Subject: Gantry for our hire fleet of placement machines

Hello,

We hire out pick-and-place machines to electronics assemblers. They run three shifts, about 6,000 hours a year, and move from site to site. For the next series we need 150 gantry manipulators a year: an H-shaped unit whose cross beam travels front to back, with a slide on it that travels sideways and carries our heads.

The payload is 12 kg: two placement heads and a camera. Travel is 660 mm across and 1,140 mm front to back, at 1.4 m/s both ways, with 17 m/s² across and 12 m/s² front to back. Position must be read in 1 µm steps.

The room in the machine is 1,750 mm wide, 1,850 mm deep and 430 mm high above the base, including everything that moves. Without heads the unit may weigh 250 kg.

Our steel base has two rows of four pads. The rows are 1,204 mm apart; along a row the pads are spaced 505, 600 and 505 mm. Each pad has two M10 screws from below, 124 mm apart across the row, and an 8 mm dowel 20 mm outboard of its middle. Each head needs four M6 threads, 50 mm wide by 80 mm high, and two 6 mm dowel holes on its centre line, 80 mm apart. The heads stand 84 mm apart.

The base supplies 90 V DC (1.5 kW continuous), 24 V, CAN, an enable pair, earth and air at 6 bar, through one connector on the right side.

We overhaul every three years, and guides and moving cables should last until then. Our fitters must be able to change a drive board on site with hand tools, without setting up the heads again. If a drive fails at full speed, the unit may need resetting, but nothing may break or come loose.

We are aiming at €15,000 a unit.

Regards,
Fleet engineering

## Design

**What the accelerations ask for**

The X slide weighs about 11 kg and carries 12 kg. At 17 m/s² it needs 23 × 17 = 390 N. Everything that moves front to back comes to about 82 kg, so Y needs 82 × 12 = 980 N. These two forces, and a runaway at 1.4 m/s, size most of the structure.

**Direct drive, on both sides**

A ball screw loses on inertia. To reach 1.4 m/s without whirling over its 1.4 m, it needs about 32 mm of diameter and a 40 mm lead. It then weighs 8.8 kg, and spinning it up takes as much force as ½ × 8.8 × (2π × 16/40)² = 28 kg more to move on each side. A toothed belt stretches by tenths of a millimetre under 500 N, which is no use with 1 µm steps. I choose iron-core linear motors, rated 272 N with a 615 N peak.

One Y motor in the place of two would push 0.58 m from the middle: 980 × 0.58 = 570 N m. On guide blocks 200 mm apart that is a couple of 2.9 kN, reversed at every move. So each side has its own motor, scale and controller. Together they give 1,230 N.

The worst case is the X slide at one end of its stroke. The nearer motor then moves half of the other 59 kg and 78 % of the 23 kg: 47.5 × 12 = 570 N of its 615 N.

**Keeping the cross beam low**

The simplest cross beam would stand on top of the Y slides, 104 mm above the base. The unit would then be about 470 mm high, over the 430 mm limit. I hang the beam between the slides, with its underside at 15 mm, and the highest point comes to 381 mm.

**A joint that gives in only the right directions**

If the cross beam runs 10 K warmer than the base, it grows by 966 × 12e-6 × 10 = 0.12 mm. The two Y motors may also run slightly out of step; the controllers have still to be set to trip at 1 mm. A rigid joint would put all this into the guides, and a pivot adds play.

Each end therefore hangs on an upright spring-steel leaf, 200 mm wide and 2 mm thick, with 57 mm free between its clamps. Its sideways stiffness is 12EI/L³ = 1.8 kN/mm, so 0.12 mm costs 0.2 kN. A 4 mm leaf would be eight times as stiff. The leaves are stiff along Y and upward. A steel anchor with a 26 × 10 mm neck ties the left end to its slide and takes the X thrust, so only the right end floats.

**Steel under the rails, aluminium above them**

The rails and scales are steel, so the beams are too. On an aluminium beam, 1,450 mm of rail would differ by 0.16 mm for every 10 K.

Each Y beam is a milled plate of 1,640 × 185 × 30 mm, ground underneath. Pockets 22 mm deep take 19 kg out of each. Without them the unit's 223 kg would become 261 kg, over the limit.

The cross beam is a box of 2 mm sheet, 200 mm wide, with 8 mm strips welded on as seats. Shell, floor and strips have 1,850 mm² of section, or 13.6 kg over 936 mm. A solid aluminium bar of the beam's size would weigh 30 kg. The 23 kg slide and its cables bend the box by about 0.03 mm. It is stress-relieved before all its seats are machined in one holding.

The slides are milled from 6061 aluminium, for low mass and to carry the coils' heat. Each Y slide passes it to a finned sink on top.

**Guides loaded by the motors**

Each slide has four size 15 ball blocks on two rails. The coil's 2 kN pull preloads them, so the blocks need no preload of their own. When 20 K warmer, a slide grows across its rails by 170 × 23e-6 × 20 = 0.08 mm. Blocks of this size bear only about 0.025 mm, even without preload, and the model below seats them all rigidly. Before release, the seats on one rail of each slide must give sideways, but only as softly as the other rail's life allows, since that rail then takes most of the side load.

I estimate at most 1.5 kN on the worst Y block. Life is (14.7/1.5)³ × 50 km = 47,000 km. Three years at a mean 0.7 m/s is 45,000 km.

**The ends of travel**

Stopping from 1.4 m/s takes 1.4²/(2 × 12) = 82 mm in Y and 58 mm in X. Limit sensors meet their flags at just these distances before the stroke ends, and each board then holds the speed under a ramp. If a drive has failed, polyurethane buffers meet the slides 7 mm (Y) and 4 mm (X) beyond the stroke. I estimate 9 kN on a Y stop block and 12 kN on a beam bracket, still to be tested.

**Power, air and signals across two axes**

One inlet on the right tray feeds a chain beside the right beam. From the right controller the cables cross in a duct behind the beam to the left controller, and then go through a second chain to the X slide. The loops have radii of 51 and 59 mm, or 5.6 and 6.6 diameters of the 9 mm power cable. The cable class allows 5. Clamps and ties hold the cables at the chain ends and in between.

**What €15,000 and 150 a year decide**

All three axes share one coil, one magnet segment, one block and rail section, and one drive board. Trays, chassis and the right cover are laser-cut and folded, which needs no tooling. The cross beam is welded because a casting would need a pattern. Of the covers, only the left one needs a tool: it is moulded in ABS. I keep its tool free of slides by drilling the side holes in a jig.

**Assembly against 2 kN of pull**

A coil cannot be lowered safely onto magnets. Only half of each track is laid first. The slide goes on over the bare half, is rolled onto the magnets, and the rest is laid. A slide comes off the same way. The cross beam is built on the bench with its leaves and brackets, then set down on dowels in the slides.

The Y boards are reached by lifting a cover. The X board sits behind the head plate, which comes off with the heads on it and returns onto two dowels.

**Check against the brief**

- Travel 660 × 1,140 mm: met, with the buffers beyond it.
- 12 kg at 1.4 m/s, 17 and 12 m/s²: the force is met by calculation in X, with 390 of 615 N. Y is to be tested with the X slide at one end, where the nearer motor has only 45 N left for friction and chain drag. At full speed, back-EMF and winding resistance take √6 × (1.4 × 46/3 + 1.06 × 390/46) = 75 V of the 90 V in X, and 85 V in Y. The coils' inductance takes more; if the sum with it exceeds 90 V, the coils need a winding with fewer turns.
- 1 µm steps: met by the encoder. Placement accuracy is to be tested.
- Room: met. Width is 1,555 of 1,750 mm and height 381 of 430 mm. The beams on their feet take 1,650 mm of depth, and the Y chain reaches about 1,675 of 1,850 mm at the rear end of travel.
- 250 kg: met by calculation. The parts add up to about 223 kg, above my first estimate of 200 kg; to be weighed.
- Base, heads and supply connections: met. Feet: rows 1,204 mm apart, spaced 505, 600 and 505 mm, M10 at 124 mm, dowel 20 mm outboard. Heads: 84 mm apart, M6 at 50 × 80 mm, dowel holes 80 mm apart. One inlet on the right takes all six supplies.
- 1.5 kW continuous: met. Three motors at rated force and full speed would take 3 × (272 × 1.4 + 111 W of winding loss) = 1,475 W, before the losses in boards and cables. No working cycle holds that, since even the longest stroke lasts less than a second at full speed. Short peaks reach 3 × (615 × 1.4 + 571) = 4.3 kW; whether the base's supply holds them is to be tested.
- Three years: not met by the guides while all their blocks sit rigidly. With seats that give, it is still to be tested: the worst Y block's calculated life only just covers it, and its load is an estimate, still to be worked out with a factor for speed and shocks. The cables are to be tested too.
- Board change: hand tools are enough. How well the heads return is to be tested.
- Failed drive: to be tested. Four M6 screws hold a stop block by friction with about 4 × 14 × 0.15 = 8.4 kN against 9 kN, so it may slip within its screw holes and need resetting. Before release it needs dowels or larger screws, and the beam brackets' joints must be calculated for 12 kN.
- Moves from site to site: not met. Nothing holds the slides with the power off; each axis needs a transport lock, which isn't in the model yet.
- €15,000: not costed. The shared parts, folded sheet and welded beam serve it; the left cover's mould works against it.

Two more points need the buyer's consent. With the X slide at one end, the nearer Y motor's rated force allows one full-speed move about every second. The guides have wipers but no bellows, so they need regular cleaning, and greasing, between overhauls.

design.py (build123d, millimetres) builds the pieces and their assembly, and ends with product, the parts list, where each made piece names the folder of its shop programs. Its other words: bodies: what moves as one, the first standing still; joins: how the copies of a body hold; joints: a tree, each at 0 in the pose drawn; flexible: thin and springy; loops: pins that close a linkage; cables: drawn only; order: each copy with the way it comes from, and how far; show: about six seconds of the product at work; stands: false if it is held, hung or bolted down; mounted: what a wall, door or bench holds; part_of: the larger machine; yearly: how many are made in a year; spec: the ratings, loads, sizes and flows of such a product; drives: what moves each axis; tools: tool points with their payload; tolerances: datums, sizes and fits that matter, by piece. Part 1 of 4:

FILE: design.py
"""H-drive gantry of a component placer: two Y slides carry a cross beam with an X slide, on three linear motors."""

import math

from build123d import *


SIDES = (1, -1)
UP, DOWN, FRONT, REAR, LEFT, RIGHT = (0, 0, 1), (0, 0, -1), (0, -1, 0), (0, 1, 0), (-1, 0, 0), (1, 0, 0)

# ---------------------------------------------------------------- axes
X_STROKE, Y_STROKE = 660, 1140
X_SLIDE_AT, Y_SLIDE_AT = 182, 555
Y_MIDDLE = 825  # middle of the Y beams and of their stroke
Y_BEAM_AT = 602  # either beam from the middle of the gantry
X_BEAM_AT, X_BEAM_Z = 525, 15  # middle and underside of the cross beam
X_RANGE = (-X_STROKE / 2 - X_SLIDE_AT, X_STROKE / 2 - X_SLIDE_AT)
Y_RANGE = (Y_MIDDLE - Y_STROKE / 2 - Y_SLIDE_AT, Y_MIDDLE + Y_STROKE / 2 - Y_SLIDE_AT)

# ---------------------------------------------------------------- threads and dowels
# Screws are class 10.9 or better. An M4 that clamps thin metal has a ribbed lock washer; the others and the studs are locked by a polyamide patch, DIN 267-28.
PITCH = {3: 0.5, 4: 0.7, 5: 0.8, 6: 1.0, 8: 1.25, 10: 1.5}
CLEARANCE = {3: 3.4, 4: 4.5, 5: 5.5, 6: 6.6, 8: 9.0}
COUNTERBORE = {3: 6.5, 4: 7.5, 5: 9.5, 6: 11.0, 8: 14.5}
DOWEL, DOWEL_L = 6, 16  # ISO 2338
DOWEL_PRESS, DOWEL_SLIP, DOWEL_FREE = 5.98, 6.02, 6.3
LOCK_D, LOCK_T = 7, 0.5  # ribbed lock washer M4, pressed flat
DOWEL_SEAT, DOWEL_ROOM = DOWEL_L / 2, DOWEL_L / 2 + 2  # a dowel is pressed to the floor of its seat, and stays off the floor of the other hole
SLIM_DOWEL, SLIM_PRESS, SLIM_SLIP = 4, 3.98, 4.02  # for the edges of 10 mm plates
SLIM_SEAT = DOWEL_SEAT + 0.2  # its shorter chamfer stops where the reamed length ends
CLINCH_HOLE, STANDOFF_HOLE, POST_HOLE = 5.4, 4.2, 7.1  # seats of self-clinching M4 nuts, M3 and M4 standoffs

# ---------------------------------------------------------------- guides, ISO 12090 size 15
HOLE_PITCH = 60  # of rails and magnet segments
RAIL_W, RAIL_H, RAIL_GRIP = 15, 15, 9.5
Y_RAIL_L, X_RAIL_L = 1450, 940
Y_RAIL_HOLES, X_RAIL_HOLES = 24, 16
RAIL_THREAD_ZONE = 0.2  # position of the threads under a Y rail; the rest of the screws' 0.5 of play is left to the rail
BLOCK_W, BLOCK_L, BLOCK_BODY, BLOCK_LIFT, GUIDE_H, BLOCK_HOLES = 34, 61, 40, 4.3, 28, 26
BLOCK_GRIP = 15.5  # metal under the heads of the blocks' screws
SHOULDER, BLOCK_EDGE = 2, 3  # reference edges: beside each rail, and under each slide for the blocks of one rail

# ---------------------------------------------------------------- linear motor
MAGNET_L, MAGNET_W, MAGNET_IRON, MAGNET_H, MAGNET_COVER, MAGNET_ROWS = 240, 90, 6, 10, 62, 76
Y_MAGNETS, X_MAGNETS = 6, 4
Y_ASIDE, X_ASIDE, X_TUCK = 600, -400, 30  # how far a slide is rolled off for the last segments, and how far the last is slid under the X buffers
COIL_L, COIL_W, COIL_CORNER, MOTOR_H, AIR_GAP = 250, 80, 6, 40, 0.6
COIL_ROWS, COIL_GRIP, COIL_LEAD = 48, 8, (-107, 25)  # screw rows; the lead's place along the coil and to its right
GLAND_D, GLAND_DEEP = 12, 10  # the lead is potted in an M12 x 1.5 entry
COIL_PLAY = 2
TUNNEL_W = COIL_W + 2 * COIL_PLAY

# ---------------------------------------------------------------- scales and limits
BAR_W, BAR_GRIP = 25, 9
TAPE_OFF, BAR_SCREW_OFF = -5.5, 6.5  # from the middle of the bar
TAPE_W, TAPE_T, READ_GAP = 8, 0.2, 0.8
HEAD_L, HEAD_W, HEAD_H, HEAD_HOLES, HEAD_GRIP = 36, 14, 10, 24, 15  # read head
HEAD_WINDOW, Y_WINDOW_OFF, X_WINDOW_OFF = (22, 14), 8, 2  # lets the read head's plug through the slide
HEAD_SHIM = 1  # is changed or lapped to set the read head's gap
SHIM_TAB, SHIM_LIP, SHIM_REACH, LONG_SHIM_REACH = 16, 8, 52, 118  # its tab reaches to the slide's edge
Y_BAR_L, X_BAR_L = 1300, 750
Y_BAR_SCREWS, X_BAR_SCREWS = (8, 180), (6, 140)  # count and pitch
FLAG_L, FLAG_H, FLAG_GAP, FLAG_HOLES = 65, 20, 5, 40  # a flag stands above the bar, whose screws the sensors must not see
FLAG_T, FLAG_SET, TONGUE_L, TONGUE_W = 2, 3, 75, 8  # its tongue reaches in beside the tape, and its slots set it either way
SENSOR_D, SENSOR_L, SENSOR_GAP = 8, 48, 1  # M8 x 1
SENSOR_OFF = (BAR_W - TONGUE_W) / 2  # from the middle of the bar
Y_BRAKING, X_BRAKING = 82, 58  # from full speed at 12 and 17 m/s2: a sensor meets its tongue so far before the stroke ends
Y_SENSORS = (Y_BAR_L - Y_STROKE) / 2 + FLAG_GAP - TONGUE_L + Y_BRAKING  # either sensor from the middle of its slide
X_SENSORS = (X_BAR_L - X_STROKE) / 2 + FLAG_GAP - TONGUE_L + X_BRAKING

# ---------------------------------------------------------------- Y beam; across it, plus is outboard
FOOT_L, FOOT_W, FOOT_H = 155, 40, 20
FOOT_STATIONS = (-805, -300, 300, 805)
FOOT_SCREWS, FOOT_GRIP, BASE_HOLES = 80, 20, 124  # two M10 come up from the machine's base
BASE_DOWEL, BASE_DOWEL_AT = 8.02, 20  # 8 mm dowels in the base set the beams' span and keep them parallel
Y_BEAM_L, Y_BEAM_W, Y_BEAM_H = 1640, 185, 30
Y_RAIL_SPAN, Y_MAGNET_OFF, Y_BAR_OFF = 170, -21, 53.5
Y_POCKETS, Y_POCKET_W, Y_POCKET_DEEP = ((-532, 416), (-144, 264), (144, 264), (532, 416)), 80, 22  # middle and length
SIDE_HOLES, SIDE_HOLE_Z = (-290, -50, 190, 430, 670), 15
EARTH_AT, EARTH_L, EARTH_T, EARTH_H, EARTH_DROP = -475, 30, 12, 44, 31
STOP_AT, STOP_W, STOP_T, STOP_H, STOP_SHOULDER, STOP_EDGE = 771, 160, 48, 60, 15, 5
STOP_ARCH_W, STOP_ARCH_H, STOP_SCREWS, STOP_GRIP = 110, 20, (140, 24), 38
BUFFER_D, Y_BUFFER_L, X_BUFFER_L, BUFFER_STUD = 25, 25, 12, 10
Y_BUFFERS, Y_BUFFER_Z, BUFFER_GROOVES, BUFFER_GROOVE = 48, 42, (3, 5.5, 11.5), 2.4  # grooves: count, pitch and middle; width
Y_LAND = FOOT_H + Y_BEAM_H
Y_SEAT = Y_LAND - SHOULDER
Y_BAR_H = GUIDE_H - SHOULDER - HEAD_SHIM - HEAD_H - READ_GAP - TAPE_T
Y_SENSOR_TIP = FLAG_H + SENSOR_GAP + SHOULDER - GUIDE_H  # from the slide's underside

# ---------------------------------------------------------------- Y slides
SLIDE_L, SLIDE_T, SLIDE_INNER, SLIDE_CORNER = 290, 28, -111, 8
SLIDE_OUTER = {1: 103, -1: 169}  # the left controller stands further outboard
WING_L, WING_W = 263, 67  # the part under the cover
Y_BLOCK_SPAN, Y_COIL_AT = 200, -13
WING_POCKET_DEEP, CARRIAGE_POCKET_DEEP = 22, 19
SLIDE_SIDE_HOLES, SLIDE_SIDE_Z = (-70, 20, 70), 14
SLIDE_Z = Y_SEAT + GUIDE_H
SLIDE_TOP = SLIDE_Z + SLIDE_T
COIL_WINDOW = (30, 20, 8)  # lets the coil's plug and gland through: length, width and radius
SINK_L, SINK_BASE, SINK_OFF, SINK_AT = 192, 12, -86, -11
FIN_T, FIN_PITCH, FIN_HEIGHTS = 3, 18, (78,) * 5 + (58,) * 2
SINK_SCREWS = [(FIN_T / 2 + FIN_PITCH * (gap + 0.5), along) for gap in (0, 4) for along in (-62, 62)]

# ---------------------------------------------------------------- joint of cross beam and slides
X_BEAM_L, X_BEAM_W, X_BEAM_H = 966, 200, 58
LEAF_T, LEAF_LOW, LEAF_HIGH = 2, 34, 121  # heights of the two rows of screws
BEAM_SHIM = 2  # between leaf and bracket; the right one is ground to the span of the slides
LEAF_RELIEF = 1  # between the leaf and the beam's end, above the clamp bar
CLAMP_T, CLAMP_H, CLAMP_GRIP = 12, 30, 5.5
CLAMP_SCREWS, CLAMP_DOWELS, CLAMP_BUFFERS = (-90, -30, 30, 90), (-42, 42), (-70, 70)
LEAF_SLOT = 8  # the rear dowel of each row stands in a slot, which takes up the error of their distance
BRACKET_T, BRACKET_H, BRACKET_L, BRACKET_NOSE = 26, 71, 210, 25
BRACKET_STEP, BRACKET_FLOOR, BRACKET_GRIP = -14, 34, 25
BRACKET_SCREWS, BRACKET_DOWELS, X_TRAY_SCREWS = (-70, 0, 52), (-30, 30), (16, 64)
ANCHOR_L, ANCHOR_W, ANCHOR_H, ANCHOR_NECK, ANCHOR_OFF = 42, 30, 26, (21, 10), -46  # ties the beam's left end to its slide
ANCHOR_BOLT_Z, ANCHOR_BOLT_GRIP, ANCHOR_SCREWS, ANCHOR_GRIP, ANCHOR_PLAY = 19, 36.5, (29, 18), 13, 3
LEAF_AT = X_BEAM_L / 2
BRACKET_AT = LEAF_AT + LEAF_T + BEAM_SHIM + BRACKET_T / 2
SLIDE_EDGE = Y_BEAM_AT + SLIDE_INNER

# ---------------------------------------------------------------- cross beam, welded
WALL, END_T, END_H, STRIP_T, STRIP_W = 2, 15, 57, 8, 16  # the ends stay under the seats of rails and magnets
END_HOLDS, END_HOLD_GRIP = 132, 50  # two M5 through each end hold the welded beam on the mill's table
RIBS, RIB_PITCH, RIB_HOLE = 5, 180, 25
X_RAIL_SPAN, X_MAGNET_OFF, X_BAR_OFF = 160, 16, -47.5
WIDE_STRIP_W, WIDE_STRIP_OFF, RAIL_STRIP_W, RAIL_STRIP_OFF = 50, -37, 20, 82
BOX_L, BOX_H = X_BEAM_L - 2 * END_T, X_BEAM_H - STRIP_T
X_SEAT = X_BEAM_Z + X_BEAM_H
X_BAR_H = GUIDE_H - HEAD_SHIM - HEAD_H - READ_GAP - TAPE_T
X_SENSOR_TIP = FLAG_H + SENSOR_GAP - GUIDE_H

# ---------------------------------------------------------------- X slide, from the middle of its carriage and of the beam
CARRIAGE_L, CARRIAGE_T, CARRIAGE_EDGES, X_BLOCK_SPAN = 250, 27, (-103, 103), 180
CARRIAGE_Z = X_SEAT + GUIDE_H
CARRIAGE_TOP = CARRIAGE_Z + CARRIAGE_T
LEAD_SLOT_AT, LEAD_SLOT = (-104, -18), (32, 14)  # lets the coil's plug through
PLATE_T, PLATE_FACE, PLATE_H, HORN_W = 10, -105, 227, 30
PLATE_LIFT, PLATE_DOWEL_Z, COLUMN_DOWELS = 0.5, 10, (-61, -24)  # plate, arm and cheek each sit on two dowels
HEADS, HEAD_FIXING, HEAD_FIXING_Z = (-42, 42), (50, 80), 67  # four M6 and two holes for 6 mm dowels for each placement head
ARM_AT, CHEEK_AT, COLUMN_W, COLUMN_SCREWS, COLUMN_GRIP = -117, 90, 80, (-80, -42), 19
ARM_REACH, ARM_WINDOWS = 117, ((18, 190, 34, 44), (62, 182, 30, 44))
ARM_SCREWS, CHEEK_SCREWS = (22, 102, 192), (47, 87)  # heights of the head plate's screws
HOSE_HOLES = (((-75, 212), (-78, 150)), ((-55, 200), (-58, 165)))  # where each head's hose leaves the arm, and where its end is parked
DISC_D, DISC_T, DISC_EDGE, DISC_AT = 100, 10, 1, (108, 203)
MOUNT_D, MOUNT_L, MOUNT_STUD = 20, 8, 8
DECK_T, DECK_BEND, DECK_Z = 3, 4, 127  # sheet, inside radius, and its underside above the carriage
DECK_REAR, DECK_END, DECK_LIP, DECK_FLANGE, DECK_FLANGE_FRONT = 77, 129, 28, 42, -45
DECK_SCREWS, DECK_SCREW_Z = (-25, 12), 27
DECK_WINDOW, HEAD_SOCKET_AT = (-8, -60), (-78, -66)
FILTER_AT, FILTER_SIZE, REGULATOR_AT, REGULATOR_D, AIR_HOLES = (-8, 55), (44, 26, 26), (-72, 47), 42, 24
VANE_T, VANE_BEND, VANE_W, VANE_H, VANE_TIP = 4, 5, 25, 110, 24
VANE_GUSSET, VANE_FOOT, VANE_SCREWS, VANE_SCREW_Z = 45, 85, (-75, -10), 18  # behind the deck's lip
COLUMN_FRONT = PLATE_FACE + PLATE_T

# ---------------------------------------------------------------- controllers
SHEET, TRAY_T = 2, 1.5  # the thinner sheet is for the tray and the duct that ride with the cross beam
COVER_L, COVER_W, COVER_H, COVER_LEG, COVER_BOX = 268, 112, 208, 62, 110
COVER_RETURN = 80  # the right cover's inner wall
COVER_Z = SLIDE_Z + 1
COVER_SCREWS, COVER_SCREW_OFF = (-108, 108), 13
COVER_WINDOW, SERVICE_AT = (70, 60), (-38, 162)  # along or across, and up
COVER_SEAM, COVER_SEAM_L = (-34, 128), 50
ENTRY_T, ENTRY_PLAY, ENTRY_ALONG, ENTRY_UP = 3, 0.5, (8, 38, 102), (30, 80)  # the stepped plate that the cables enter by
LEFT_L, LEFT_H, LEFT_WALL, LEFT_ROUND, LEFT_EDGE, LEFT_DRAFT = 276, 203, 2.5, 12, 4, 1  # the left cover is moulded
CROWN_INSET, CROWN_H, CROWN_DRAFT, CROWN_NOTCH, CABLE_NOTCH = 10, 6, 15, (70, 40, 14), (84, 48, 31)  # notches: middle, length, depth
LOOP_HOLES, LOOP_HOLE = ((13, 150), (25, 146)), 6.5  # the left cover's cord loop
LEFT_LIP, LEFT_LIP_SCREW, CROWN_ROOT = 20, 12, 1.2  # the lip of the left chassis holds the cover's top
LEFT_RIBS, LEFT_RIB_AT, LEFT_RIB, LEFT_RIB_DRAFT = 200, 40, (50, 1.5), 0.5  # two ribs rest the cover on its chassis
CHASSIS_OFF, CHASSIS_L, CHASSIS_FOOT, CHASSIS_SCREW_OFF, CHASSIS_SCREWS = 59, 262, 18, 10, (-65, 4, 65)
CHASSIS_BOARD, CHASSIS_LEAD = (-35, 86), (-120, 56)  # along and up
CHASSIS_FEED, CHASSIS_WINDOW, CHASSIS_SENSORS = (117, 33, UP), (86, 95, REAR), (0, 25, REAR)  # oval openings and the way they lie
EARTH_SCREWS = {1: {"bus in": (50, 150), "bus out": (80, 150), "motor": (-70, 150)},  # along and up the chassis: one for each earth core
                -1: {"bus in": (56, 30), "bus out": (56, 138), "motor": (-85, 22)}}
COLUMN_EARTH = (-66, 62)  # those of the X slide: in the cheek for the bus, in the arm for the motor
X_CHASSIS_AT, X_CHASSIS_L, X_CHASSIS_BOARD, X_DECK_NUTS = (-6.5, -17), 181, (0, 64), (-40, 60)
WINDOW_L, WINDOW_W, LEAD_HOLE, LEAD_SLIT, HOSE_HOLE, SOCKET_THREAD = 46, 18, 12, 8, 10.5, 20
BOARD_L, BOARD_W, BOARD_T, BOARD_HOLES, BOARD_LIFT = 160, 100, 1.6, (150, 90), 6  # Eurocard
BOARD_PROP = -22  # a fifth post takes the push of the plugs along one edge
# Each job has a plug of its own kind; "in" and "out" have the same pins. Sizes of header and plug: along the board, across, high.
PLUGS = {"bus in": ("Power plug", 68, 27), "bus out": ("Power plug", 68, 0), "motor": ("Motor plug", -68, 24), "thermistor": ("Thermistor plug", -59, -2),
         "control in": ("Signal plug", 70, -24), "control out": ("Signal plug", 60, -39), "service": ("Service plug", 28, -41),
         "limits": ("Limit plug", 15, -43), "encoder": ("Encoder plug", -8, -43)}
PLUG_SIZES = {"Power plug": (13, 19, 25), "Motor plug": (10, 26, 25), "Thermistor plug": (4.5, 6, 9), "Signal plug": (9, 15, 18), "Service plug": (9, 9, 18),
              "Limit plug": (12, 9, 18), "Encoder plug": (18, 4.5, 9)}
POWER_PITCH, POWER_PIN, POWER_PEG, POWER_PEGS = 5.7, 1.8, 3, (3.2, 21.7)  # Mega-Fit header
MOTOR_PITCH, MOTOR_TAILS, MOTOR_PIN = 7.49, 3.18, 1.78  # Sabre header
PAD_AT, PAD_SIZE = (-18, 26), (76, 30, 7)  # thicker than the board's lift, so that it presses

# ---------------------------------------------------------------- trays, chains and inlet
RIGHT_TRAY, RIGHT_TRAY_W, TRAY_WALL, TRAY_LIP = (478, 1548), 71, 27, 11  # ends; width; inner and outer wall
LEFT_TRAY, LEFT_TRAY_W, LEFT_TRAY_LEG = (130, 1290), 90, 23
X_TRAY_SIDES, X_TRAY_H, X_TRAY_WALL_L, X_TRAY_L, X_TRAY_HOLE = (-7, 99), 37, 936, 1020, (433, 38, 40, 24)
BUSH_D, BUSH_HOLE, BUSH_L, BUSH_FLANGE = 6, 8, TRAY_T + 0.2, (12, 1)  # the X tray's right end floats on two bushes
DUCT_W, DUCT_H, DUCT_LIP, DUCT_Z, DUCT_SCREWS, DUCT_SCREW_Z = 55, 38, 20, 4, (4, 270), 33  # behind the cross beam, heights from its underside
LINK_PITCH, LINK_W, LINK_H, LINK_SIDE, LINK_PIN, LINK_PLAY = 35, 50, 25, 5, 8, 0.1
LINK_BEND, END_SWING = 45, 2
CHAIN_END_L, CHAIN_END_HOLES, CHAIN_END_BASE = 40, (-28, 24), 3
POWER_D, CONTROL_D, AIR_D, MOTOR_D, SIGNAL_D, HOSE_D = 9, 7, 8, 7, 3, 6
CORE_D, PAIR_D, SLACK_W, SLACK_H = 3.5, 2, 20, 90  # an earth core, a thermistor's pair, and a service lead's loops
CHAIN_FILL, LANE = (POWER_D, CONTROL_D, AIR_D), 11  # what lies side by side in a chain
TOOTH_SPAN, TOOTH_W, TOOTH_T, TIE_AT, TIE_W, TIE_T = (-23, -13), 6, 3, -17.5, 3.6, 0.9  # strain relief at the chains' ends
BUNDLE_W, TIE_SLOT, DUCT_TIES = 2 * LANE + POWER_D, (6, 2), (5, 200)  # all three are tied to the duct and to the guards
GUARD_L, GUARD_H, GUARD_FOOT, GUARD_OFF, GUARD_TIES, GUARD_SCREWS = 110, 58, 20, -30, 80, (60, -12.5)  # between the fins and the feed
GRIP_L, GRIP_W, GRIP_SCREWS, GRIP_SQUEEZE = 48, 14, 38, 0.4  # a cable clamp, of two like halves
Y_GRIPS, BRIDGE_GRIPS = (648, 670), (-638, -526.5)  # ahead of the Y chain's fixed and moving end, and on the bridge
BRIDGE_LEGS, BRIDGE_FOOT, BRIDGE_RIM = (-650, -513), 19, 5  # carries the X chain's feed over the left fins
BRIDGE_OUTER, BRIDGE_SCREW = (585, 625), (-660, 605)  # its outer leg
Y_CHAIN_AT, Y_CHAIN_PINS, Y_LINKS = 735, (700, 720), 32  # fixed and moving pin
X_CHAIN_AT, X_CHAIN_PINS, X_LINKS = 35, (-410, 74), 30  # the moving pin is from the middle of the X slide
SHELF_Z, SHELF_W, SHELF_FRONT, SHELF_SLANT, SHELF_LEG = 123.5, 55, -5, 50, 43
LID_SPAN, LID_W, LID_POST, LID_POSTS = (524, 638), 56, 28, ((-20, 545), (-20, 620))
INLET_L, INLET_W, INLET_H, INLET_SPIGOT, INLET_HOLES = 44, 54, 34, 18, (36, 26)
HOOD_L, HOOD_W, HOOD_H, HOOD_WALL, HOOD_SCREWS, HOOD_PLAY = 138, 62, 48, 2.5, 16, 0.2
SLEEVE_D, SLEEVE_HOLE, SLEEVE_L = 6, 6.3, HOOD_WALL + HOOD_PLAY  # the hood's screws tighten on two sleeves, and leave the plastic unloaded
INLET_AT, HOOD_AT = 733, (739, 28)
EARTH_STUD_Z, LUG_T, LUG_REACH, LUG_BARREL = 12, 0.8, 8, 9
WASHER_D, WASHER_T = 9, 0.8  # ISO 7089 M4
BEAM_SIDE = Y_BEAM_AT + Y_BEAM_W / 2
TRAY_FLOOR = FOOT_H + SHEET
X_TRAY_Z = SLIDE_TOP + BRACKET_FLOOR
DECK_TOP = CARRIAGE_TOP + DECK_Z + DECK_T
PIN_HEIGHT = LINK_H / 2 + LINK_PLAY
COVER_AT = {side: side * (Y_BEAM_AT + SLIDE_OUTER[side]) for side in (1, -1)}  # inside of the covers' outer walls
LEFT_LEAN = math.tan(math.radians(LEFT_DRAFT))
LEFT_CHASSIS_H = COVER_Z + LEFT_H - CROWN_H - 2 * LEFT_WALL - SLIDE_TOP
LEFT_SHELF = CHASSIS_OFF - LEFT_CHASSIS_H * LEFT_LEAN
WINDOW_Y, WINDOW_Z = Y_SLIDE_AT + CHASSIS_WINDOW[0], SLIDE_TOP + CHASSIS_WINDOW[1]
BRIDGE_TOP, BRIDGE_LANES = WINDOW_Z - PIN_HEIGHT, (WINDOW_Y, X_BEAM_AT + X_CHAIN_AT)
GUARD_AT = CHASSIS_FEED[0] - POWER_D / 2


# ================================================================ features
def row(count, pitch, middle=0):
    return [middle + pitch * (k - (count - 1) / 2) for k in range(count)]


def pair(span, middle=0):
    return row(2, span, middle)


def facing(points, way):
    """A place at each point, with its z along way."""
    return [Plane(point, z_dir=way).location for point in points]


def block(xs, ys, zs, mode=Mode.ADD):
    with Locations((min(xs), min(ys), min(zs))):
        Box(max(xs) - min(xs), max(ys) - min(ys), max(zs) - min(zs), align=Align.MIN, mode=mode)


def boss(points, way, d, height):
    with Locations(*facing(points, way)):
        Cylinder(d / 2, height, align=(Align.CENTER, Align.CENTER, Align.MIN))


def drill(points, way, d, depth):
    """Holes into the face that looks along way."""
    with Locations(*facing(points, way)):
        Cylinder(d / 2, depth, align=(Align.CENTER, Align.CENTER, Align.MAX), mode=Mode.SUBTRACT)


def tap(points, way, size, depth):
    """Blind threads, drilled three pitches deeper."""
    drill(points, way, size, depth)
    drill(points, way, round(size - PITCH[size], 1), depth + 3 * PITCH[size])


def counterbore(points, way, size, thickness, grip):
    drill(points, way, CLEARANCE[size], thickness)
    drill(points, way, COUNTERBORE[size], thickness - grip)


def window(point, way, along, length, width, radius, depth):
    """A round-cornered pocket or opening in the face that looks along way."""
    with BuildSketch(Plane(point, x_dir=along, z_dir=way)) as opening:
        SlotOverall(length, width) if 2 * radius == width else RectangleRounded(length, width, radius)
    extrude(opening.sketch, amount=-depth, mode=Mode.SUBTRACT)


def outline(plane, corners):
    """A face through corners (u, v), or (u, v, radius)."""
    with BuildSketch() as face:
        Polygon(*[corner[:2] for corner in corners], align=None)
        for u, v, radius in (corner for corner in corners if len(corner) == 3):
            fillet(face.vertices().sort_by_distance((u, v, 0))[0], radius)
    return plane * face.sketch


def folded(plane, middle_line, thickness, radius=None):
    """The section of a sheet along its middle line, in square bends; their inside radius is one thickness unless given."""
    points, radius = [Vector(point) for point in middle_line], radius or thickness
    lefts = [Vector(UP).cross(b - a).normalized() for a, b in zip(points, points[1:])]
    faces = {}
    for side in SIDES:
        bends = [(*tuple(point + (a + b) * side * thickness / 2)[:2], radius + thickness * (side * a.cross(b).Z < 0)) for point, a, b in zip(points[1:], lefts, lefts[1:])]
        start, end = (tuple(points[k] + lefts[k] * side * thickness / 2)[:2] for k in (0, -1))
        faces[side] = [start, *bends, end]
    return outline(plane, faces[-1] + faces[1][::-1])


def flag_stations(bar_length):
    return pair(bar_length + 2 * FLAG_GAP + FLAG_L)


def flag_screws(bar_length):
    return [at for flag in flag_stations(bar_length) for at in pair(FLAG_HOLES, flag)]


def tie_slots(middles, way, across):
    """Two slots for each tie round the three cables, which run along x."""
    for middle in middles:
        for off in pair(BUNDLE_W + TIE_SLOT[1]):
            window(Vector(middle) + Vector(across) * off, way, RIGHT, *TIE_SLOT, TIE_SLOT[1] / 2, TRAY_T)


def block_screws(xs, ys):
    return [(x, y) for bx in xs for by in ys for x in pair(BLOCK_HOLES, bx) for y in pair(BLOCK_HOLES, by)]


def board_holes():
    return [(x, y) for x in pair(BOARD_HOLES[0]) for y in pair(BOARD_HOLES[1])] + [(BOARD_PROP, -BOARD_HOLES[1] / 2)]


# ================================================================ Y beams
def make_foot():
    with BuildPart() as foot:
        block(pair(FOOT_L), pair(FOOT_W), (0, FOOT_H))
        drill([(x, 0, FOOT_H) for x in pair(FOOT_SCREWS)], UP, 8, FOOT_H)
        drill([(x, 0, FOOT_H) for x in pair(BASE_HOLES)], UP, 10, FOOT_H)
        drill([(BASE_DOWEL_AT, 0, FOOT_H)], UP, BASE_DOWEL, FOOT_H)
        drill([(0, 0, FOOT_H)], UP, DOWEL_PRESS, DOWEL_SEAT)
    return foot.part


def make_y_beam():
    top, seat, web = Y_BEAM_H, Y_BEAM_H - SHOULDER, Y_BEAM_H - Y_POCKET_DEEP
    stations = row(Y_RAIL_HOLES, HOLE_PITCH)
    with BuildPart() as beam:
        block(pair(Y_BEAM_W), pair(Y_BEAM_L), (0, top))
        for side in SIDES:  # rail seats; the rails lie against the shoulders
            block((side * (Y_RAIL_SPAN - RAIL_W) / 2, side * Y_BEAM_W), pair(Y_BEAM_L), (seat, top), Mode.SUBTRACT)
        for middle, length in Y_POCKETS:
            window((0, middle, 0), DOWN, REAR, length, Y_POCKET_W, 12, Y_POCKET_DEEP)
        tap([(x, y, seat) for x in pair(Y_RAIL_SPAN) for y in stations], UP, 4, 8)
        tap([(Y_MAGNET_OFF - MAGNET_ROWS / 2, y, top) for y in stations], UP, 5, 8)
        drill([(Y_MAGNET_OFF + MAGNET_ROWS / 2, y, top) for y in stations], UP, 5, web)
        tap([(Y_BAR_OFF + BAR_SCREW_OFF, y, top) for y in row(*Y_BAR_SCREWS)], UP, 4, 9)
        tap([(Y_BAR_OFF + TAPE_OFF, y, top) for y in flag_screws(Y_BAR_L)], UP, 4, 12)
        tap([(x, y, top) for x in pair(STOP_SCREWS[0]) for end in pair(2 * STOP_AT) for y in pair(STOP_SCREWS[1], end)], UP, 6, 14)
        counterbore([(x, y, top) for x in pair(FOOT_SCREWS) for y in FOOT_STATIONS], UP, 8, top, FOOT_GRIP)
        drill([(0, y, top) for y in FOOT_STATIONS], UP, DOWEL_SLIP, top)
        for side in SIDES:
            tap([(side * Y_BEAM_W / 2, y, SIDE_HOLE_Z) for y in SIDE_HOLES], (side, 0, 0), 4, 9)
        tap([(Y_BEAM_W / 2, EARTH_AT, SIDE_HOLE_Z)], RIGHT, 6, 12)
    return beam.part


def make_stop_block():
    """A bridge over the beam's end; its buffers look along +y."""
    half, arch = STOP_W / 2, STOP_ARCH_W / 2
    side = [(arch, STOP_ARCH_H, 8), (arch, 0), (half, 0), (half, STOP_H - STOP_SHOULDER), (half - STOP_SHOULDER, STOP_H)]
    with BuildPart() as stop:
        extrude(outline(Plane.XZ, side + [(-u, *rest) for u, *rest in reversed(side)]), amount=STOP_T / 2, both=True)
        with BuildSketch(Plane.YZ):
            with Locations((-STOP_T / 2, STOP_H)):
                RegularPolygon(STOP_EDGE, 4)
        extrude(amount=half, both=True, mode=Mode.SUBTRACT)
        counterbore([(x, y, STOP_H) for x in pair(STOP_SCREWS[0]) for y in pair(STOP_SCREWS[1])], UP, 6, STOP_H, STOP_GRIP)
        tap([(x, STOP_T / 2, Y_BUFFER_Z) for x in pair(Y_BUFFERS)], REAR, 6, 13)
    return stop.part


def scale_bar(length, height, screws):
    """Of steel, so that it grows with its beam and its tape."""
    with BuildPart() as bar:
        block(pair(length), pair(BAR_W), (0, height))
        counterbore([(x, BAR_SCREW_OFF, height) for x in row(*screws)], UP, 4, height, BAR_GRIP)
    return bar.part


def make_y_scale_bar():
    return scale_bar(Y_BAR_L, Y_BAR_H, Y_BAR_SCREWS)


def make_x_scale_bar():
    return scale_bar(X_BAR_L, X_BAR_H, X_BAR_SCREWS)


def make_flag_block():
    height = FLAG_H - FLAG_T
    with BuildPart() as riser:
        block(pair(FLAG_L), pair(BAR_W), (0, height))
        drill([(x, TAPE_OFF, height) for x in pair(FLAG_HOLES)], UP, CLEARANCE[4], height)
    return riser.part


def make_limit_flag():
    """Its tongue looks along -x; it is turned over for the other end."""
    (near, far), (inner, outer) = pair(FLAG_L), pair(BAR_W)
    corners = [(near, inner, 2), (far, inner, 2), (far, outer, 2), (near - TONGUE_L, outer), (near - TONGUE_L, outer - TONGUE_W), (near, outer - TONGUE_W, 3)]
    with BuildPart() as flag:
        extrude(outline(Plane.XY, corners), amount=FLAG_T)
        for x in pair(FLAG_HOLES):
            window((x, TAPE_OFF, FLAG_T), UP, RIGHT, CLEARANCE[4] + 2 * FLAG_SET, CLEARANCE[4], CLEARANCE[4] / 2, FLAG_T)
    return flag.part


def head_shim(reach):
    """Its slots open toward the coil: with the read head's screws slack, it is drawn out by the lip on its tab."""
    mid = HEAD_SHIM / 2
    with BuildPart() as shim:
        block(pair(HEAD_L), pair(HEAD_W), (-HEAD_SHIM, 0))
        extrude(folded(Plane.YZ, [(0, -mid), (mid - reach, -mid), (mid - reach, -SHIM_LIP)], HEAD_SHIM), amount=SHIM_TAB / 2, both=True)
        for x, width in ((0, 2 * SIGNAL_D), *[(x, CLEARANCE[3]) for x in pair(HEAD_HOLES)]):
            window((x, HEAD_W / 2, 0), UP, REAR, HEAD_W + width, width, width / 2, HEAD_SHIM)
    return shim.part


def make_head_shim():
    return head_shim(SHIM_REACH)


def make_long_head_shim():
    return head_shim(LONG_SHIM_REACH)


def make_earth_block():
    with BuildPart() as earth:
        block(pair(EARTH_L), (-EARTH_DROP, EARTH_H - EARTH_DROP), (0, EARTH_T))
        counterbore([(0, 0, EARTH_T)], UP, 6, EARTH_T, CLAMP_GRIP)
        tap([(EARTH_L / 2, EARTH_STUD_Z - EARTH_DROP, EARTH_T / 2)], RIGHT, 4, 10)
    return earth.part


# ================================================================ Y slides
def y_slide(side):
    """Drawn as the right slide."""
    top, outer = SLIDE_T, SLIDE_OUTER[side]
    roof = top - (MOTOR_H + SHOULDER - GUIDE_H)
    end = [(SLIDE_INNER, SLIDE_L / 2, 4), (outer - WING_W, SLIDE_L / 2, 4), (outer - WING_W, WING_L / 2, 7), (outer, WING_L / 2, SLIDE_CORNER)]
    bracket, beam = BRACKET_AT - Y_BEAM_AT, X_BEAM_AT - Y_SLIDE_AT
    with BuildPart() as slide:
        extrude(outline(Plane.XY.offset(-BLOCK_EDGE), [(u, -v, r) for u, v, r in end] + end[::-1]), amount=BLOCK_EDGE + top)
        block((-(Y_RAIL_SPAN + BLOCK_W) / 2, outer), pair(SLIDE_L), (-BLOCK_EDGE, 0), Mode.SUBTRACT)  # leaves the edge that the inner blocks lie against
        window((Y_MAGNET_OFF, Y_COIL_AT, 0), DOWN, REAR, COIL_L + 2 * COIL_PLAY, TUNNEL_W, COIL_CORNER + COIL_PLAY, top - roof)  # its end walls keep the buffers off the coil
        window((-Y_RAIL_SPAN / 2 + 4, 0, 0), DOWN, REAR, 130, 22, 8, top - roof)
        if side < 0:
            window((outer - 38, 0, 0), DOWN, REAR, 230, 44, 8, WING_POCKET_DEEP)
            tap([(SLIDE_INNER, beam + ANCHOR_OFF, X_SEAT + ANCHOR_BOLT_Z - SLIDE_Z)], LEFT, 5, 16)
            tap([(-BRIDGE_SCREW[0] - Y_BEAM_AT, BRIDGE_SCREW[1] - Y_SLIDE_AT, top)], UP, 4, 10)
        counterbore([(x, y, top) for x, y in block_screws(pair(Y_RAIL_SPAN), pair(Y_BLOCK_SPAN))], UP, 4, top, BLOCK_GRIP)
        counterbore([(x, y, top) for x in pair(COIL_ROWS, Y_MAGNET_OFF) for y in row(4, HOLE_PITCH, Y_COIL_AT)], UP, 5, roof, COIL_GRIP)
        window((Y_MAGNET_OFF + side * COIL_LEAD[1], Y_COIL_AT + COIL_LEAD[0], top), UP, RIGHT, *COIL_WINDOW, roof)
        counterbore([(Y_BAR_OFF + TAPE_OFF, y, top) for y in pair(HEAD_HOLES)], UP, 3, top, HEAD_GRIP)
        window((Y_BAR_OFF + TAPE_OFF + Y_WINDOW_OFF, 0, top), UP, RIGHT, *HEAD_WINDOW, HEAD_WINDOW[1] / 2, top)
        drill([(Y_BAR_OFF + SENSOR_OFF, y, top) for y in pair(2 * Y_SENSORS)], UP, SENSOR_D, top)
        tap([(bracket, beam + y, top) for y in BRACKET_SCREWS], UP, 6, 17)
        drill([(bracket, beam + y, top) for y in BRACKET_DOWELS], UP, DOWEL_PRESS, DOWEL_SEAT)
        tap([(x, GUARD_AT + GUARD_SCREWS[1], top) for x in pair(GUARD_SCREWS[0], GUARD_OFF)], UP, 4, 9.2)
        tap([(SINK_OFF + x, SINK_AT + y, top) for x, y in SINK_SCREWS], UP, 4, 9.2)
        tap([(outer - CHASSIS_OFF - CHASSIS_SCREW_OFF, y, top) for y in CHASSIS_SCREWS], UP, 4, 10)
        tap([(outer, y, SLIDE_SIDE_Z) for y in SLIDE_SIDE_HOLES], RIGHT, 4, 11)
        if side < 0:
            mirror(about=Plane.YZ, mode=Mode.REPLACE)
    return slide.part


def make_right_slide():
    return y_slide(1)


def make_left_slide():
    return y_slide(-1)


def sink_section():
    """The extrusion's outline; the fins under the cover are shorter."""
    corners = [(0, 0), (FIN_T + FIN_PITCH * (len(FIN_HEIGHTS) - 1), 0)]
    for k, height in reversed(list(enumerate(FIN_HEIGHTS))):
        x = k * FIN_PITCH
        corners += [(x + FIN_T, height), (x, height)] + [(x, SINK_BASE), (x + FIN_T - FIN_PITCH, SINK_BASE)] * (k > 0)
    return corners


def make_heat_sink():
    with BuildPart() as sink:
        extrude(outline(Plane.XZ, sink_section()), amount=SINK_L / 2, both=True)
        drill([(x, y, SINK_BASE) for x, y in SINK_SCREWS], UP, CLEARANCE[4], SINK_BASE)
    return sink.part


def make_beam_bracket():
    """Takes the leaf spring on its inner face, and serves either side; the X tray lies on its step."""
    (front, rear), high = pair(BRACKET_L), BRACKET_H
    corners = [(front, 0), (rear, 0), (rear, BRACKET_FLOOR, 3), (BRACKET_STEP, BRACKET_FLOOR, 6), (BRACKET_STEP, high),
               (front + BRACKET_NOSE, high, 10), (front, high - BRACKET_NOSE, 10)]
    with BuildPart() as bracket:
        extrude(outline(Plane.YZ, corners), amount=BRACKET_T / 2, both=True)
        drill([(BRACKET_T / 2, y, LEAF_HIGH - SLIDE_TOP) for y in CLAMP_SCREWS], RIGHT, 6, BRACKET_T)
        for side in SIDES:
            drill([(side * BRACKET_T / 2, y, LEAF_HIGH - SLIDE_TOP) for y in CLAMP_DOWELS], (side, 0, 0), DOWEL_PRESS, DOWEL_SEAT)
        counterbore([(0, y, high) for y in BRACKET_SCREWS], UP, 6, high, BRACKET_GRIP)
        tap([(0, y, BRACKET_FLOOR) for y in X_TRAY_SCREWS], UP, 4, 10)
        drill([(0, y, 0) for y in BRACKET_DOWELS], DOWN, DOWEL_SLIP, DOWEL_ROOM)
    return bracket.part


def make_leaf_spring():
    """A reamed hole and a slot in each row set the beam's height and tilt; the anchor's neck passes through its window."""
    rows, neck = pair(LEAF_HIGH - LEAF_LOW), X_SEAT + ANCHOR_H / 2 - (LEAF_LOW + LEAF_HIGH) / 2
    with BuildPart() as leaf:
        with BuildSketch():
            RectangleRounded(X_BEAM_W, LEAF_HIGH - LEAF_LOW + CLAMP_H, 4)
        extrude(amount=LEAF_T)
        drill([(x, y, LEAF_T) for x in CLAMP_SCREWS for y in rows], UP, CLEARANCE[6], LEAF_T)
        drill([(CLAMP_DOWELS[0], y, LEAF_T) for y in rows], UP, DOWEL_SLIP, LEAF_T)
        for y in rows:
            window((CLAMP_DOWELS[1], y, LEAF_T), UP, RIGHT, LEAF_SLOT, DOWEL_SLIP, DOWEL_SLIP / 2, LEAF_T)
        window((ANCHOR_OFF, neck, LEAF_T), UP, REAR, ANCHOR_H + 2 * ANCHOR_PLAY, ANCHOR_NECK[1] + 2 * ANCHOR_PLAY, ANCHOR_PLAY + 1, LEAF_T)
    return leaf.part


def make_beam_shim():
    with BuildPart() as shim:
        block(pair(X_BEAM_W), pair(CLAMP_H), (0, BEAM_SHIM))
        drill([(x, 0, BEAM_SHIM) for x in CLAMP_SCREWS], UP, CLEARANCE[6], BEAM_SHIM)
        drill([(x, 0, BEAM_SHIM) for x in CLAMP_DOWELS], UP, DOWEL_FREE, BEAM_SHIM)
    return shim.part


def make_beam_anchor():
    """Takes the X motor's thrust into the left slide, so that only the right leaf floats; its neck gives in yaw. Its origin is at the slide's edge."""
    length, width = ANCHOR_NECK
    side = [(0, width / 2), (length, width / 2, 6), (length, ANCHOR_W / 2, 2), (ANCHOR_L, ANCHOR_W / 2, 2)]
    with BuildPart() as anchor:
        extrude(outline(Plane.XY, [(u, -v, *rest) for u, v, *rest in side] + side[::-1]), amount=ANCHOR_H)
        counterbore([(ANCHOR_SCREWS[0], y, ANCHOR_H) for y in pair(ANCHOR_SCREWS[1])], UP, 4, ANCHOR_H, ANCHOR_GRIP)
        counterbore([(ANCHOR_L, 0, ANCHOR_BOLT_Z)], RIGHT, 5, ANCHOR_L, ANCHOR_BOLT_GRIP)
    return anchor.part


def make_clamp_bar():
    with BuildPart() as bar:
        block(pair(X_BEAM_W), pair(CLAMP_H), (0, CLAMP_T))
        counterbore([(x, 0, CLAMP_T) for x in CLAMP_SCREWS], UP, 6, CLAMP_T, CLAMP_GRIP)
        drill([(x, 0, CLAMP_T) for x in CLAMP_DOWELS], UP, DOWEL_FREE, CLAMP_T)
        drill([(x, 0, CLAMP_T) for x in CLAMP_BUFFERS], UP, 6, CLAMP_T)
    return bar.part


# ================================================================ cross beam
def seat_threads():
    """The rows of threads on the beam: size, place across, places along."""
    stations = row(X_RAIL_HOLES, HOLE_PITCH)
    return [*[(4, y, stations) for y in pair(X_RAIL_SPAN)], *[(5, y, stations) for y in pair(MAGNET_ROWS, X_MAGNET_OFF)],
            (4, X_BAR_OFF + BAR_SCREW_OFF, row(*X_BAR_SCREWS)), (4, X_BAR_OFF + TAPE_OFF, flag_screws(X_BAR_L)),
            *[(4, y, [ANCHOR_SCREWS[0] - SLIDE_EDGE]) for y in pair(ANCHOR_SCREWS[1], ANCHOR_OFF)]]


def make_beam_shell():
    y, z = (X_BEAM_W - WALL) / 2, BOX_H - WALL / 2
    with BuildPart() as shell:
        extrude(folded(Plane.YZ, [(-y, 0), (-y, z), (y, z), (y, 0)], WALL), amount=BOX_L / 2, both=True)
        for size, y, stations in seat_threads():  # room for the taps that come through the strips
            drill([(x, y, BOX_H) for x in stations], UP, size + 3, WALL)
        drill([(x, X_BEAM_W / 2, DUCT_SCREW_Z) for x in row(*DUCT_SCREWS)], REAR, CLINCH_HOLE, WALL)
    return shell.part


def make_beam_floor():
    with BuildPart() as floor:
        block(pair(BOX_L), pair(X_BEAM_W - 2 * WALL), (0, WALL))
        drill([(x, 0, WALL) for x in row(RIBS + 1, RIB_PITCH)], UP, 6.5, WALL)  # vents
    return floor.part


def make_beam_rib():
    with BuildPart() as rib:
        with BuildSketch() as plate:
            Rectangle(X_BEAM_W - 2 * WALL, BOX_H - 2 * WALL)
            chamfer(plate.vertices(), 4)
            with GridLocations(2 * RIB_HOLE, 0, 3, 1):
                Circle(RIB_HOLE / 2, mode=Mode.SUBTRACT)
        extrude(amount=WALL)
    return rib.part


def make_beam_end():
    with BuildPart() as end:
        block(pair(X_BEAM_W), (0, END_H), (0, END_T))
        block(pair(X_BEAM_W), (LEAF_LOW + CLAMP_H / 2 - X_BEAM_Z, END_H), (END_T - LEAF_RELIEF, END_T), Mode.SUBTRACT)
        drill([(x, LEAF_LOW - X_BEAM_Z, END_T) for x in CLAMP_SCREWS], UP, 6, END_T)
        drill([(x, LEAF_LOW - X_BEAM_Z, END_T) for x in CLAMP_DOWELS], UP, DOWEL_PRESS, DOWEL_SEAT)
        counterbore([(x, END_H, (END_T - LEAF_RELIEF) / 2) for x in pair(END_HOLDS)], REAR, 5, END_H, END_HOLD_GRIP)
    return end.part


def strip(width, middle):
    """A seat on the beam's top wall, faced and tapped after welding."""
    with BuildPart() as seat:
        block(pair(BOX_L), pair(width), (0, STRIP_T))
        for size, y, stations in seat_threads():
            if abs(y - middle) < width / 2:
                drill([(x, y - middle, STRIP_T) for x in stations], UP, size, STRIP_T)
    return seat.part


def make_rail_strip():
    with BuildPart() as seat:
        add(strip(RAIL_STRIP_W, RAIL_STRIP_OFF))
        block(pair(BOX_L), ((X_RAIL_SPAN + RAIL_W) / 2 - RAIL_STRIP_OFF, RAIL_STRIP_W / 2), (STRIP_T, STRIP_T + SHOULDER))  # the rail lies against it
    return seat.part


def make_track_strip():
    return strip(STRIP_W, X_MAGNET_OFF + MAGNET_ROWS / 2)


def make_wide_strip():
    return strip(WIDE_STRIP_W, WIDE_STRIP_OFF)


# ================================================================ X slide
def x_chassis_screws():
    return [(X_CHASSIS_AT[0] + x, X_CHASSIS_AT[1] + CHASSIS_SCREW_OFF) for x in CHASSIS_SCREWS]


def make_carriage():
    top, roof = CARRIAGE_T, CARRIAGE_T - (MOTOR_H - GUIDE_H)
    with BuildPart() as carriage:
        block(pair(CARRIAGE_L), CARRIAGE_EDGES, (-BLOCK_EDGE, top))
        fillet(carriage.edges().filter_by(Axis.Z), 3)
        block(pair(CARRIAGE_L), (CARRIAGE_EDGES[0], (X_RAIL_SPAN + BLOCK_W) / 2), (-BLOCK_EDGE, 0), Mode.SUBTRACT)  # leaves the edge that the rear blocks lie against
        block(pair(CARRIAGE_L), pair(TUNNEL_W, X_MAGNET_OFF), (0, top - roof), Mode.SUBTRACT)
        for y in pair(X_RAIL_SPAN):
            window((0, y, 0), DOWN, RIGHT, 106, 30, 8, CARRIAGE_POCKET_DEEP)
        window((*LEAD_SLOT_AT, top), UP, REAR, *LEAD_SLOT, LEAD_SLOT[1] / 2, top)
        counterbore([(x, y, top) for x, y in block_screws(pair(X_BLOCK_SPAN), pair(X_RAIL_SPAN))], UP, 4, top, BLOCK_GRIP)
        counterbore([(x, y, top) for x in row(4, HOLE_PITCH) for y in pair(COIL_ROWS, X_MAGNET_OFF)], UP, 5, roof, COIL_GRIP)
        counterbore([(x, X_BAR_OFF + TAPE_OFF, top) for x in pair(HEAD_HOLES)], UP, 3, top, HEAD_GRIP)
        window((0, X_BAR_OFF + TAPE_OFF + X_WINDOW_OFF, top), UP, REAR, *HEAD_WINDOW, HEAD_WINDOW[1] / 2, top)
        drill([(x, X_BAR_OFF + SENSOR_OFF, top) for x in pair(2 * X_SENSORS)], UP, SENSOR_D, top)
        drill([(x, y, top) for x in (ARM_AT, CHEEK_AT) for y in COLUMN_DOWELS], UP, SLIM_PRESS, SLIM_SEAT)
        counterbore([(x, y, 0) for x in (ARM_AT, CHEEK_AT) for y in COLUMN_SCREWS], DOWN, 5, top, COLUMN_GRIP)
        tap([(x, y, top) for x, y in x_chassis_screws()], UP, 4, 9.2)
    return carriage.part


def head_plate_screws():
    return [(ARM_AT, z) for z in ARM_SCREWS] + [(CHEEK_AT, z) for z in CHEEK_SCREWS]

def make_head_plate():
    """Its face takes two placement heads. It opens the X controller: it comes off with the heads on it, and goes back on its dowels."""
    half, sill = CARRIAGE_L / 2, DECK_Z + DECK_T
    side = [(half, PLATE_LIFT, 3), (half, PLATE_H, 4), (half - HORN_W / 2, PLATE_H, 4), (half - HORN_W, PLATE_H - HORN_W, 10), (half - HORN_W, sill, 15)]
    with BuildPart() as plate:
        extrude(outline(Plane.XZ, side + [(-u, v, r) for u, v, r in reversed(side)]), amount=PLATE_T, dir=REAR)
        counterbore([(x, 0, z) for x, z in head_plate_screws()], FRONT, 5, PLATE_T, 4.5)
        drill([(x, 0, PLATE_DOWEL_Z) for x in (ARM_AT, CHEEK_AT)], FRONT, SLIM_PRESS, PLATE_T)
        heights = pair(HEAD_FIXING[1], HEAD_FIXING_Z)
        drill([(x, 0, z) for head in HEADS for x in pair(HEAD_FIXING[0], head) for z in heights], FRONT, 6, PLATE_T)
        drill([(head, 0, z) for head in HEADS for z in heights], FRONT, DOWEL_SLIP, PLATE_T)
    return plate.part


def column_holes(screws):
    """What arm and cheek share: screws and dowels toward the carriage and the head plate, and an earth screw."""
    tap([(0, y, 0) for y in COLUMN_SCREWS], DOWN, 5, 13)
    drill([(0, y, 0) for y in COLUMN_DOWELS], DOWN, SLIM_SLIP, DOWEL_ROOM)
    tap([(0, COLUMN_FRONT, z) for z in screws], FRONT, 5, 13)
    drill([(0, COLUMN_FRONT, PLATE_DOWEL_Z)], FRONT, SLIM_SLIP, DOWEL_L - PLATE_T + DOWEL_ROOM - DOWEL_SEAT)
    drill([(PLATE_T / 2, *COLUMN_EARTH)], RIGHT, 4, PLATE_T)


def make_arm():
    """The left side of the X slide, which reaches back over the tray and carries the deck and the damper."""
    back, face = COLUMN_FRONT + COLUMN_W, PLATE_T / 2
    corners = [(COLUMN_FRONT, 0), (back, 0), (back, DECK_Z, 12), (ARM_REACH, DECK_Z, 12), (ARM_REACH, PLATE_H, 8), (COLUMN_FRONT, PLATE_H)]
    with BuildPart() as arm:
        extrude(outline(Plane.YZ, corners), amount=face, both=True)
        for y, z, length, height in ARM_WINDOWS:
            window((face, y, z + 6), RIGHT, REAR, length, height - 6, 7, PLATE_T)
        drill([(face, *DISC_AT)], RIGHT, 6, PLATE_T)
        drill([(face, y, DECK_Z + DECK_SCREW_Z) for y in DECK_SCREWS], RIGHT, 4, PLATE_T)
        drill([(face, y, z) for hose in HOSE_HOLES for y, z in hose], RIGHT, HOSE_HOLE, PLATE_T)
        column_holes(ARM_SCREWS)
    return arm.part


def make_cheek():
    with BuildPart() as cheek:
        block(pair(PLATE_T), (COLUMN_FRONT, COLUMN_FRONT + COLUMN_W), (0, DECK_Z))
        column_holes(CHEEK_SCREWS)
        tap([(0, y, DECK_Z) for y in COLUMN_SCREWS], UP, 4, 10)
    return cheek.part


def chain_end_holes(pin, across):
    """(along, across) of the two screws of a chain's end bracket."""
    return [(pin + CHAIN_END_HOLES[0], y) for y in pair(CHAIN_END_HOLES[1], across)]


def air_unit_holes():
    return [(x, y) for middle, y in (FILTER_AT, REGULATOR_AT) for x in pair(AIR_HOLES, middle)]


def make_deck():
    """Lid of the X controller, and shelf for the chain's end and the air units."""
    left, mid, bend = ARM_AT + PLATE_T / 2, DECK_T / 2, DECK_BEND + DECK_T
    lane, relief = pair(LINK_W + 6, X_CHAIN_AT), 2 * bend
    corners = [(left + bend, COLUMN_FRONT, 2), (CHEEK_AT + PLATE_T / 2, COLUMN_FRONT, 2), (CHEEK_AT + PLATE_T / 2, lane[0], 3), (X_CHAIN_PINS[1], lane[0], 3),
               (X_CHAIN_PINS[1], lane[1], 3), (DECK_END, lane[1]), (DECK_END, DECK_REAR - bend), (left + bend, DECK_REAR - bend)]
    with BuildPart() as deck:
        extrude(outline(Plane.XY, corners), amount=DECK_T)
        extrude(folded(Plane.XZ.offset(-DECK_FLANGE_FRONT), [(left + relief, mid), (left + mid, mid), (left + mid, DECK_FLANGE)], DECK_T, DECK_BEND),
                amount=DECK_REAR - relief - DECK_FLANGE_FRONT, dir=REAR)
        extrude(folded(Plane.YZ.offset(left + relief), [(DECK_REAR - relief, mid), (DECK_REAR - mid, mid), (DECK_REAR - mid, DECK_LIP)], DECK_T, DECK_BEND),
                amount=DECK_END - left - relief, dir=RIGHT)
        block((left, left + relief), (DECK_REAR - relief, DECK_REAR), (0, DECK_T), Mode.SUBTRACT)  # corner relief
        screws = [(CHEEK_AT, y) for y in COLUMN_SCREWS] + [(X_CHASSIS_AT[0] + x, X_CHASSIS_AT[1] - COVER_SCREW_OFF) for x in X_DECK_NUTS] + air_unit_holes()
        drill([(x, y, DECK_T) for x, y in screws], UP, CLEARANCE[4], DECK_T)
        drill([(x, y, DECK_T) for x, y in chain_end_holes(X_CHAIN_PINS[1], X_CHAIN_AT)], UP, CLINCH_HOLE, DECK_T)
        drill([(*HEAD_SOCKET_AT, DECK_T)], UP, SOCKET_THREAD + 0.4, DECK_T)
        window((*DECK_WINDOW, DECK_T), UP, RIGHT, WINDOW_L, WINDOW_W, WINDOW_W / 2, DECK_T)
        drill([(left, y, DECK_SCREW_Z) for y in DECK_SCREWS], LEFT, CLEARANCE[4], DECK_T)
        drill([(DECK_END + x, DECK_REAR, VANE_SCREW_Z) for x in VANE_SCREWS], REAR, CLINCH_HOLE, DECK_T)
    return deck.part


def make_vane():
    """The upright on the deck's rear lip."""
    top, low, high = VANE_H - VANE_T / 2, DECK_BEND + DECK_T, DECK_LIP + 12
    foot = [(0, low, 2), (0, high), (-VANE_W, high), (-VANE_GUSSET, DECK_LIP, 3), (-VANE_FOOT, DECK_LIP, 3), (-VANE_FOOT, low, 2)]
    with BuildPart() as vane:
        extrude(folded(Plane.YZ, [(VANE_T / 2, DECK_LIP), (VANE_T / 2, top), (VANE_T - VANE_TIP, top)], VANE_T, VANE_BEND), amount=VANE_W, dir=LEFT)
        extrude(outline(Plane.XZ, foot), amount=VANE_T, dir=REAR)
        drill([(x, VANE_T, VANE_SCREW_Z) for x in VANE_SCREWS], REAR, CLEARANCE[4], VANE_T)
    return vane.part


def make_damper_disc():
    """The mass of a tuned damper on its rubber mount."""
    with BuildPart() as disc:
        Cylinder(DISC_D / 2, DISC_T, align=(Align.CENTER, Align.CENTER, Align.MIN))
        chamfer(disc.edges().filter_by(GeomType.CIRCLE), DISC_EDGE)
        drill([(0, 0, DISC_T)], UP, 6, DISC_T)
    return disc.part


# ================================================================ controllers
def chassis(length, height, shelf, board, nuts=(), windows=(), leads=(), earths=(), lip=0, mirrored=False):
    """A Z of sheet: the foot looks along -x, the board and the top flange along +x. nuts: (x, y) in the top flange; lip: turned down from it."""
    face = SHEET / 2
    flange = [(shelf - face, height - face), (shelf - face, height - lip)] if lip else [(shelf, height - face)]
    with BuildPart() as sheet:
        extrude(folded(Plane.XZ, [(-CHASSIS_FOOT + face, face), (0, face), (0, height - face), *flange], SHEET), amount=length / 2, both=True)
        for end in SIDES * (length == CHASSIS_L):  # room for the cover's corners and its socket as it comes down
            block((-SHEET, shelf), (end * (length / 2 - 14), end * length), (height - 4 * SHEET, height), Mode.SUBTRACT)
            if lip:
                block((SHEET, shelf), (end * (length / 2 - 14), end * length), (height - lip, height), Mode.SUBTRACT)
        drill([(-CHASSIS_SCREW_OFF, y, SHEET) for y in CHASSIS_SCREWS], UP, CLEARANCE[4], SHEET)
        drill([(face, board[0] + y, board[1] + (-z if mirrored else z)) for y, z in board_holes()], RIGHT, STANDOFF_HOLE, SHEET)  # the left board hangs upside down
        for x, y in nuts:
            drill([(x, y, height)], UP, CLINCH_HOLE, SHEET)
        if lip:
            drill([(shelf, y, height - LEFT_LIP_SCREW) for y in COVER_SCREWS], RIGHT, CLINCH_HOLE, SHEET)
        for y, z, along in windows:
            window((face, y, z), RIGHT, along, WINDOW_L, WINDOW_W, WINDOW_W / 2, SHEET)
        for y, z in leads:  # a lead with its plug on is laid in from the edge
            drill([(face, y, z)], RIGHT, LEAD_HOLE, SHEET)
            block(pair(SHEET), (y, -length / 2), pair(LEAD_SLIT, z), Mode.SUBTRACT)
        for y, z in earths:
            drill([(face, y, z)], RIGHT, CLINCH_HOLE, SHEET)
        if mirrored:
            mirror(about=Plane.YZ, mode=Mode.REPLACE)
    return sheet.part


def make_right_chassis():
    return chassis(CHASSIS_L, COVER_Z + COVER_H - SHEET - SLIDE_TOP, CHASSIS_OFF - 3, CHASSIS_BOARD,
                   [(CHASSIS_OFF - COVER_SCREW_OFF, y) for y in COVER_SCREWS], [CHASSIS_FEED], [CHASSIS_LEAD], EARTH_SCREWS[1].values())


def make_left_chassis():
    return chassis(CHASSIS_L, LEFT_CHASSIS_H, LEFT_SHELF, CHASSIS_BOARD,
                   windows=[CHASSIS_FEED, CHASSIS_WINDOW, CHASSIS_SENSORS], leads=[CHASSIS_LEAD], earths=EARTH_SCREWS[-1].values(), lip=LEFT_LIP, mirrored=True)


def make_x_chassis():
    return chassis(X_CHASSIS_L, DECK_Z, 22, X_CHASSIS_BOARD, [(COVER_SCREW_OFF, y) for y in X_DECK_NUTS])


def make_drive_board():
    with BuildPart() as board:
        block(pair(BOARD_L), pair(BOARD_W), (0, BOARD_T))
        drill([(x, y, BOARD_T) for x, y in board_holes()], UP, 3.2, BOARD_T)
        for _, along, across in (PLUGS["bus in"], PLUGS["bus out"]):
            drill([(x, y, BOARD_T) for x in pair(POWER_PITCH, along) for y in row(3, POWER_PITCH, across)], UP, POWER_PIN, BOARD_T)
            drill([(along + POWER_PEGS[0], y, BOARD_T) for y in pair(POWER_PEGS[1], across)], UP, POWER_PEG, BOARD_T)
        _, along, across = PLUGS["motor"]
        drill([(x, y, BOARD_T) for x in pair(MOTOR_TAILS, along) for y in row(3, MOTOR_PITCH, across)], UP, MOTOR_PIN, BOARD_T)
    return board.part
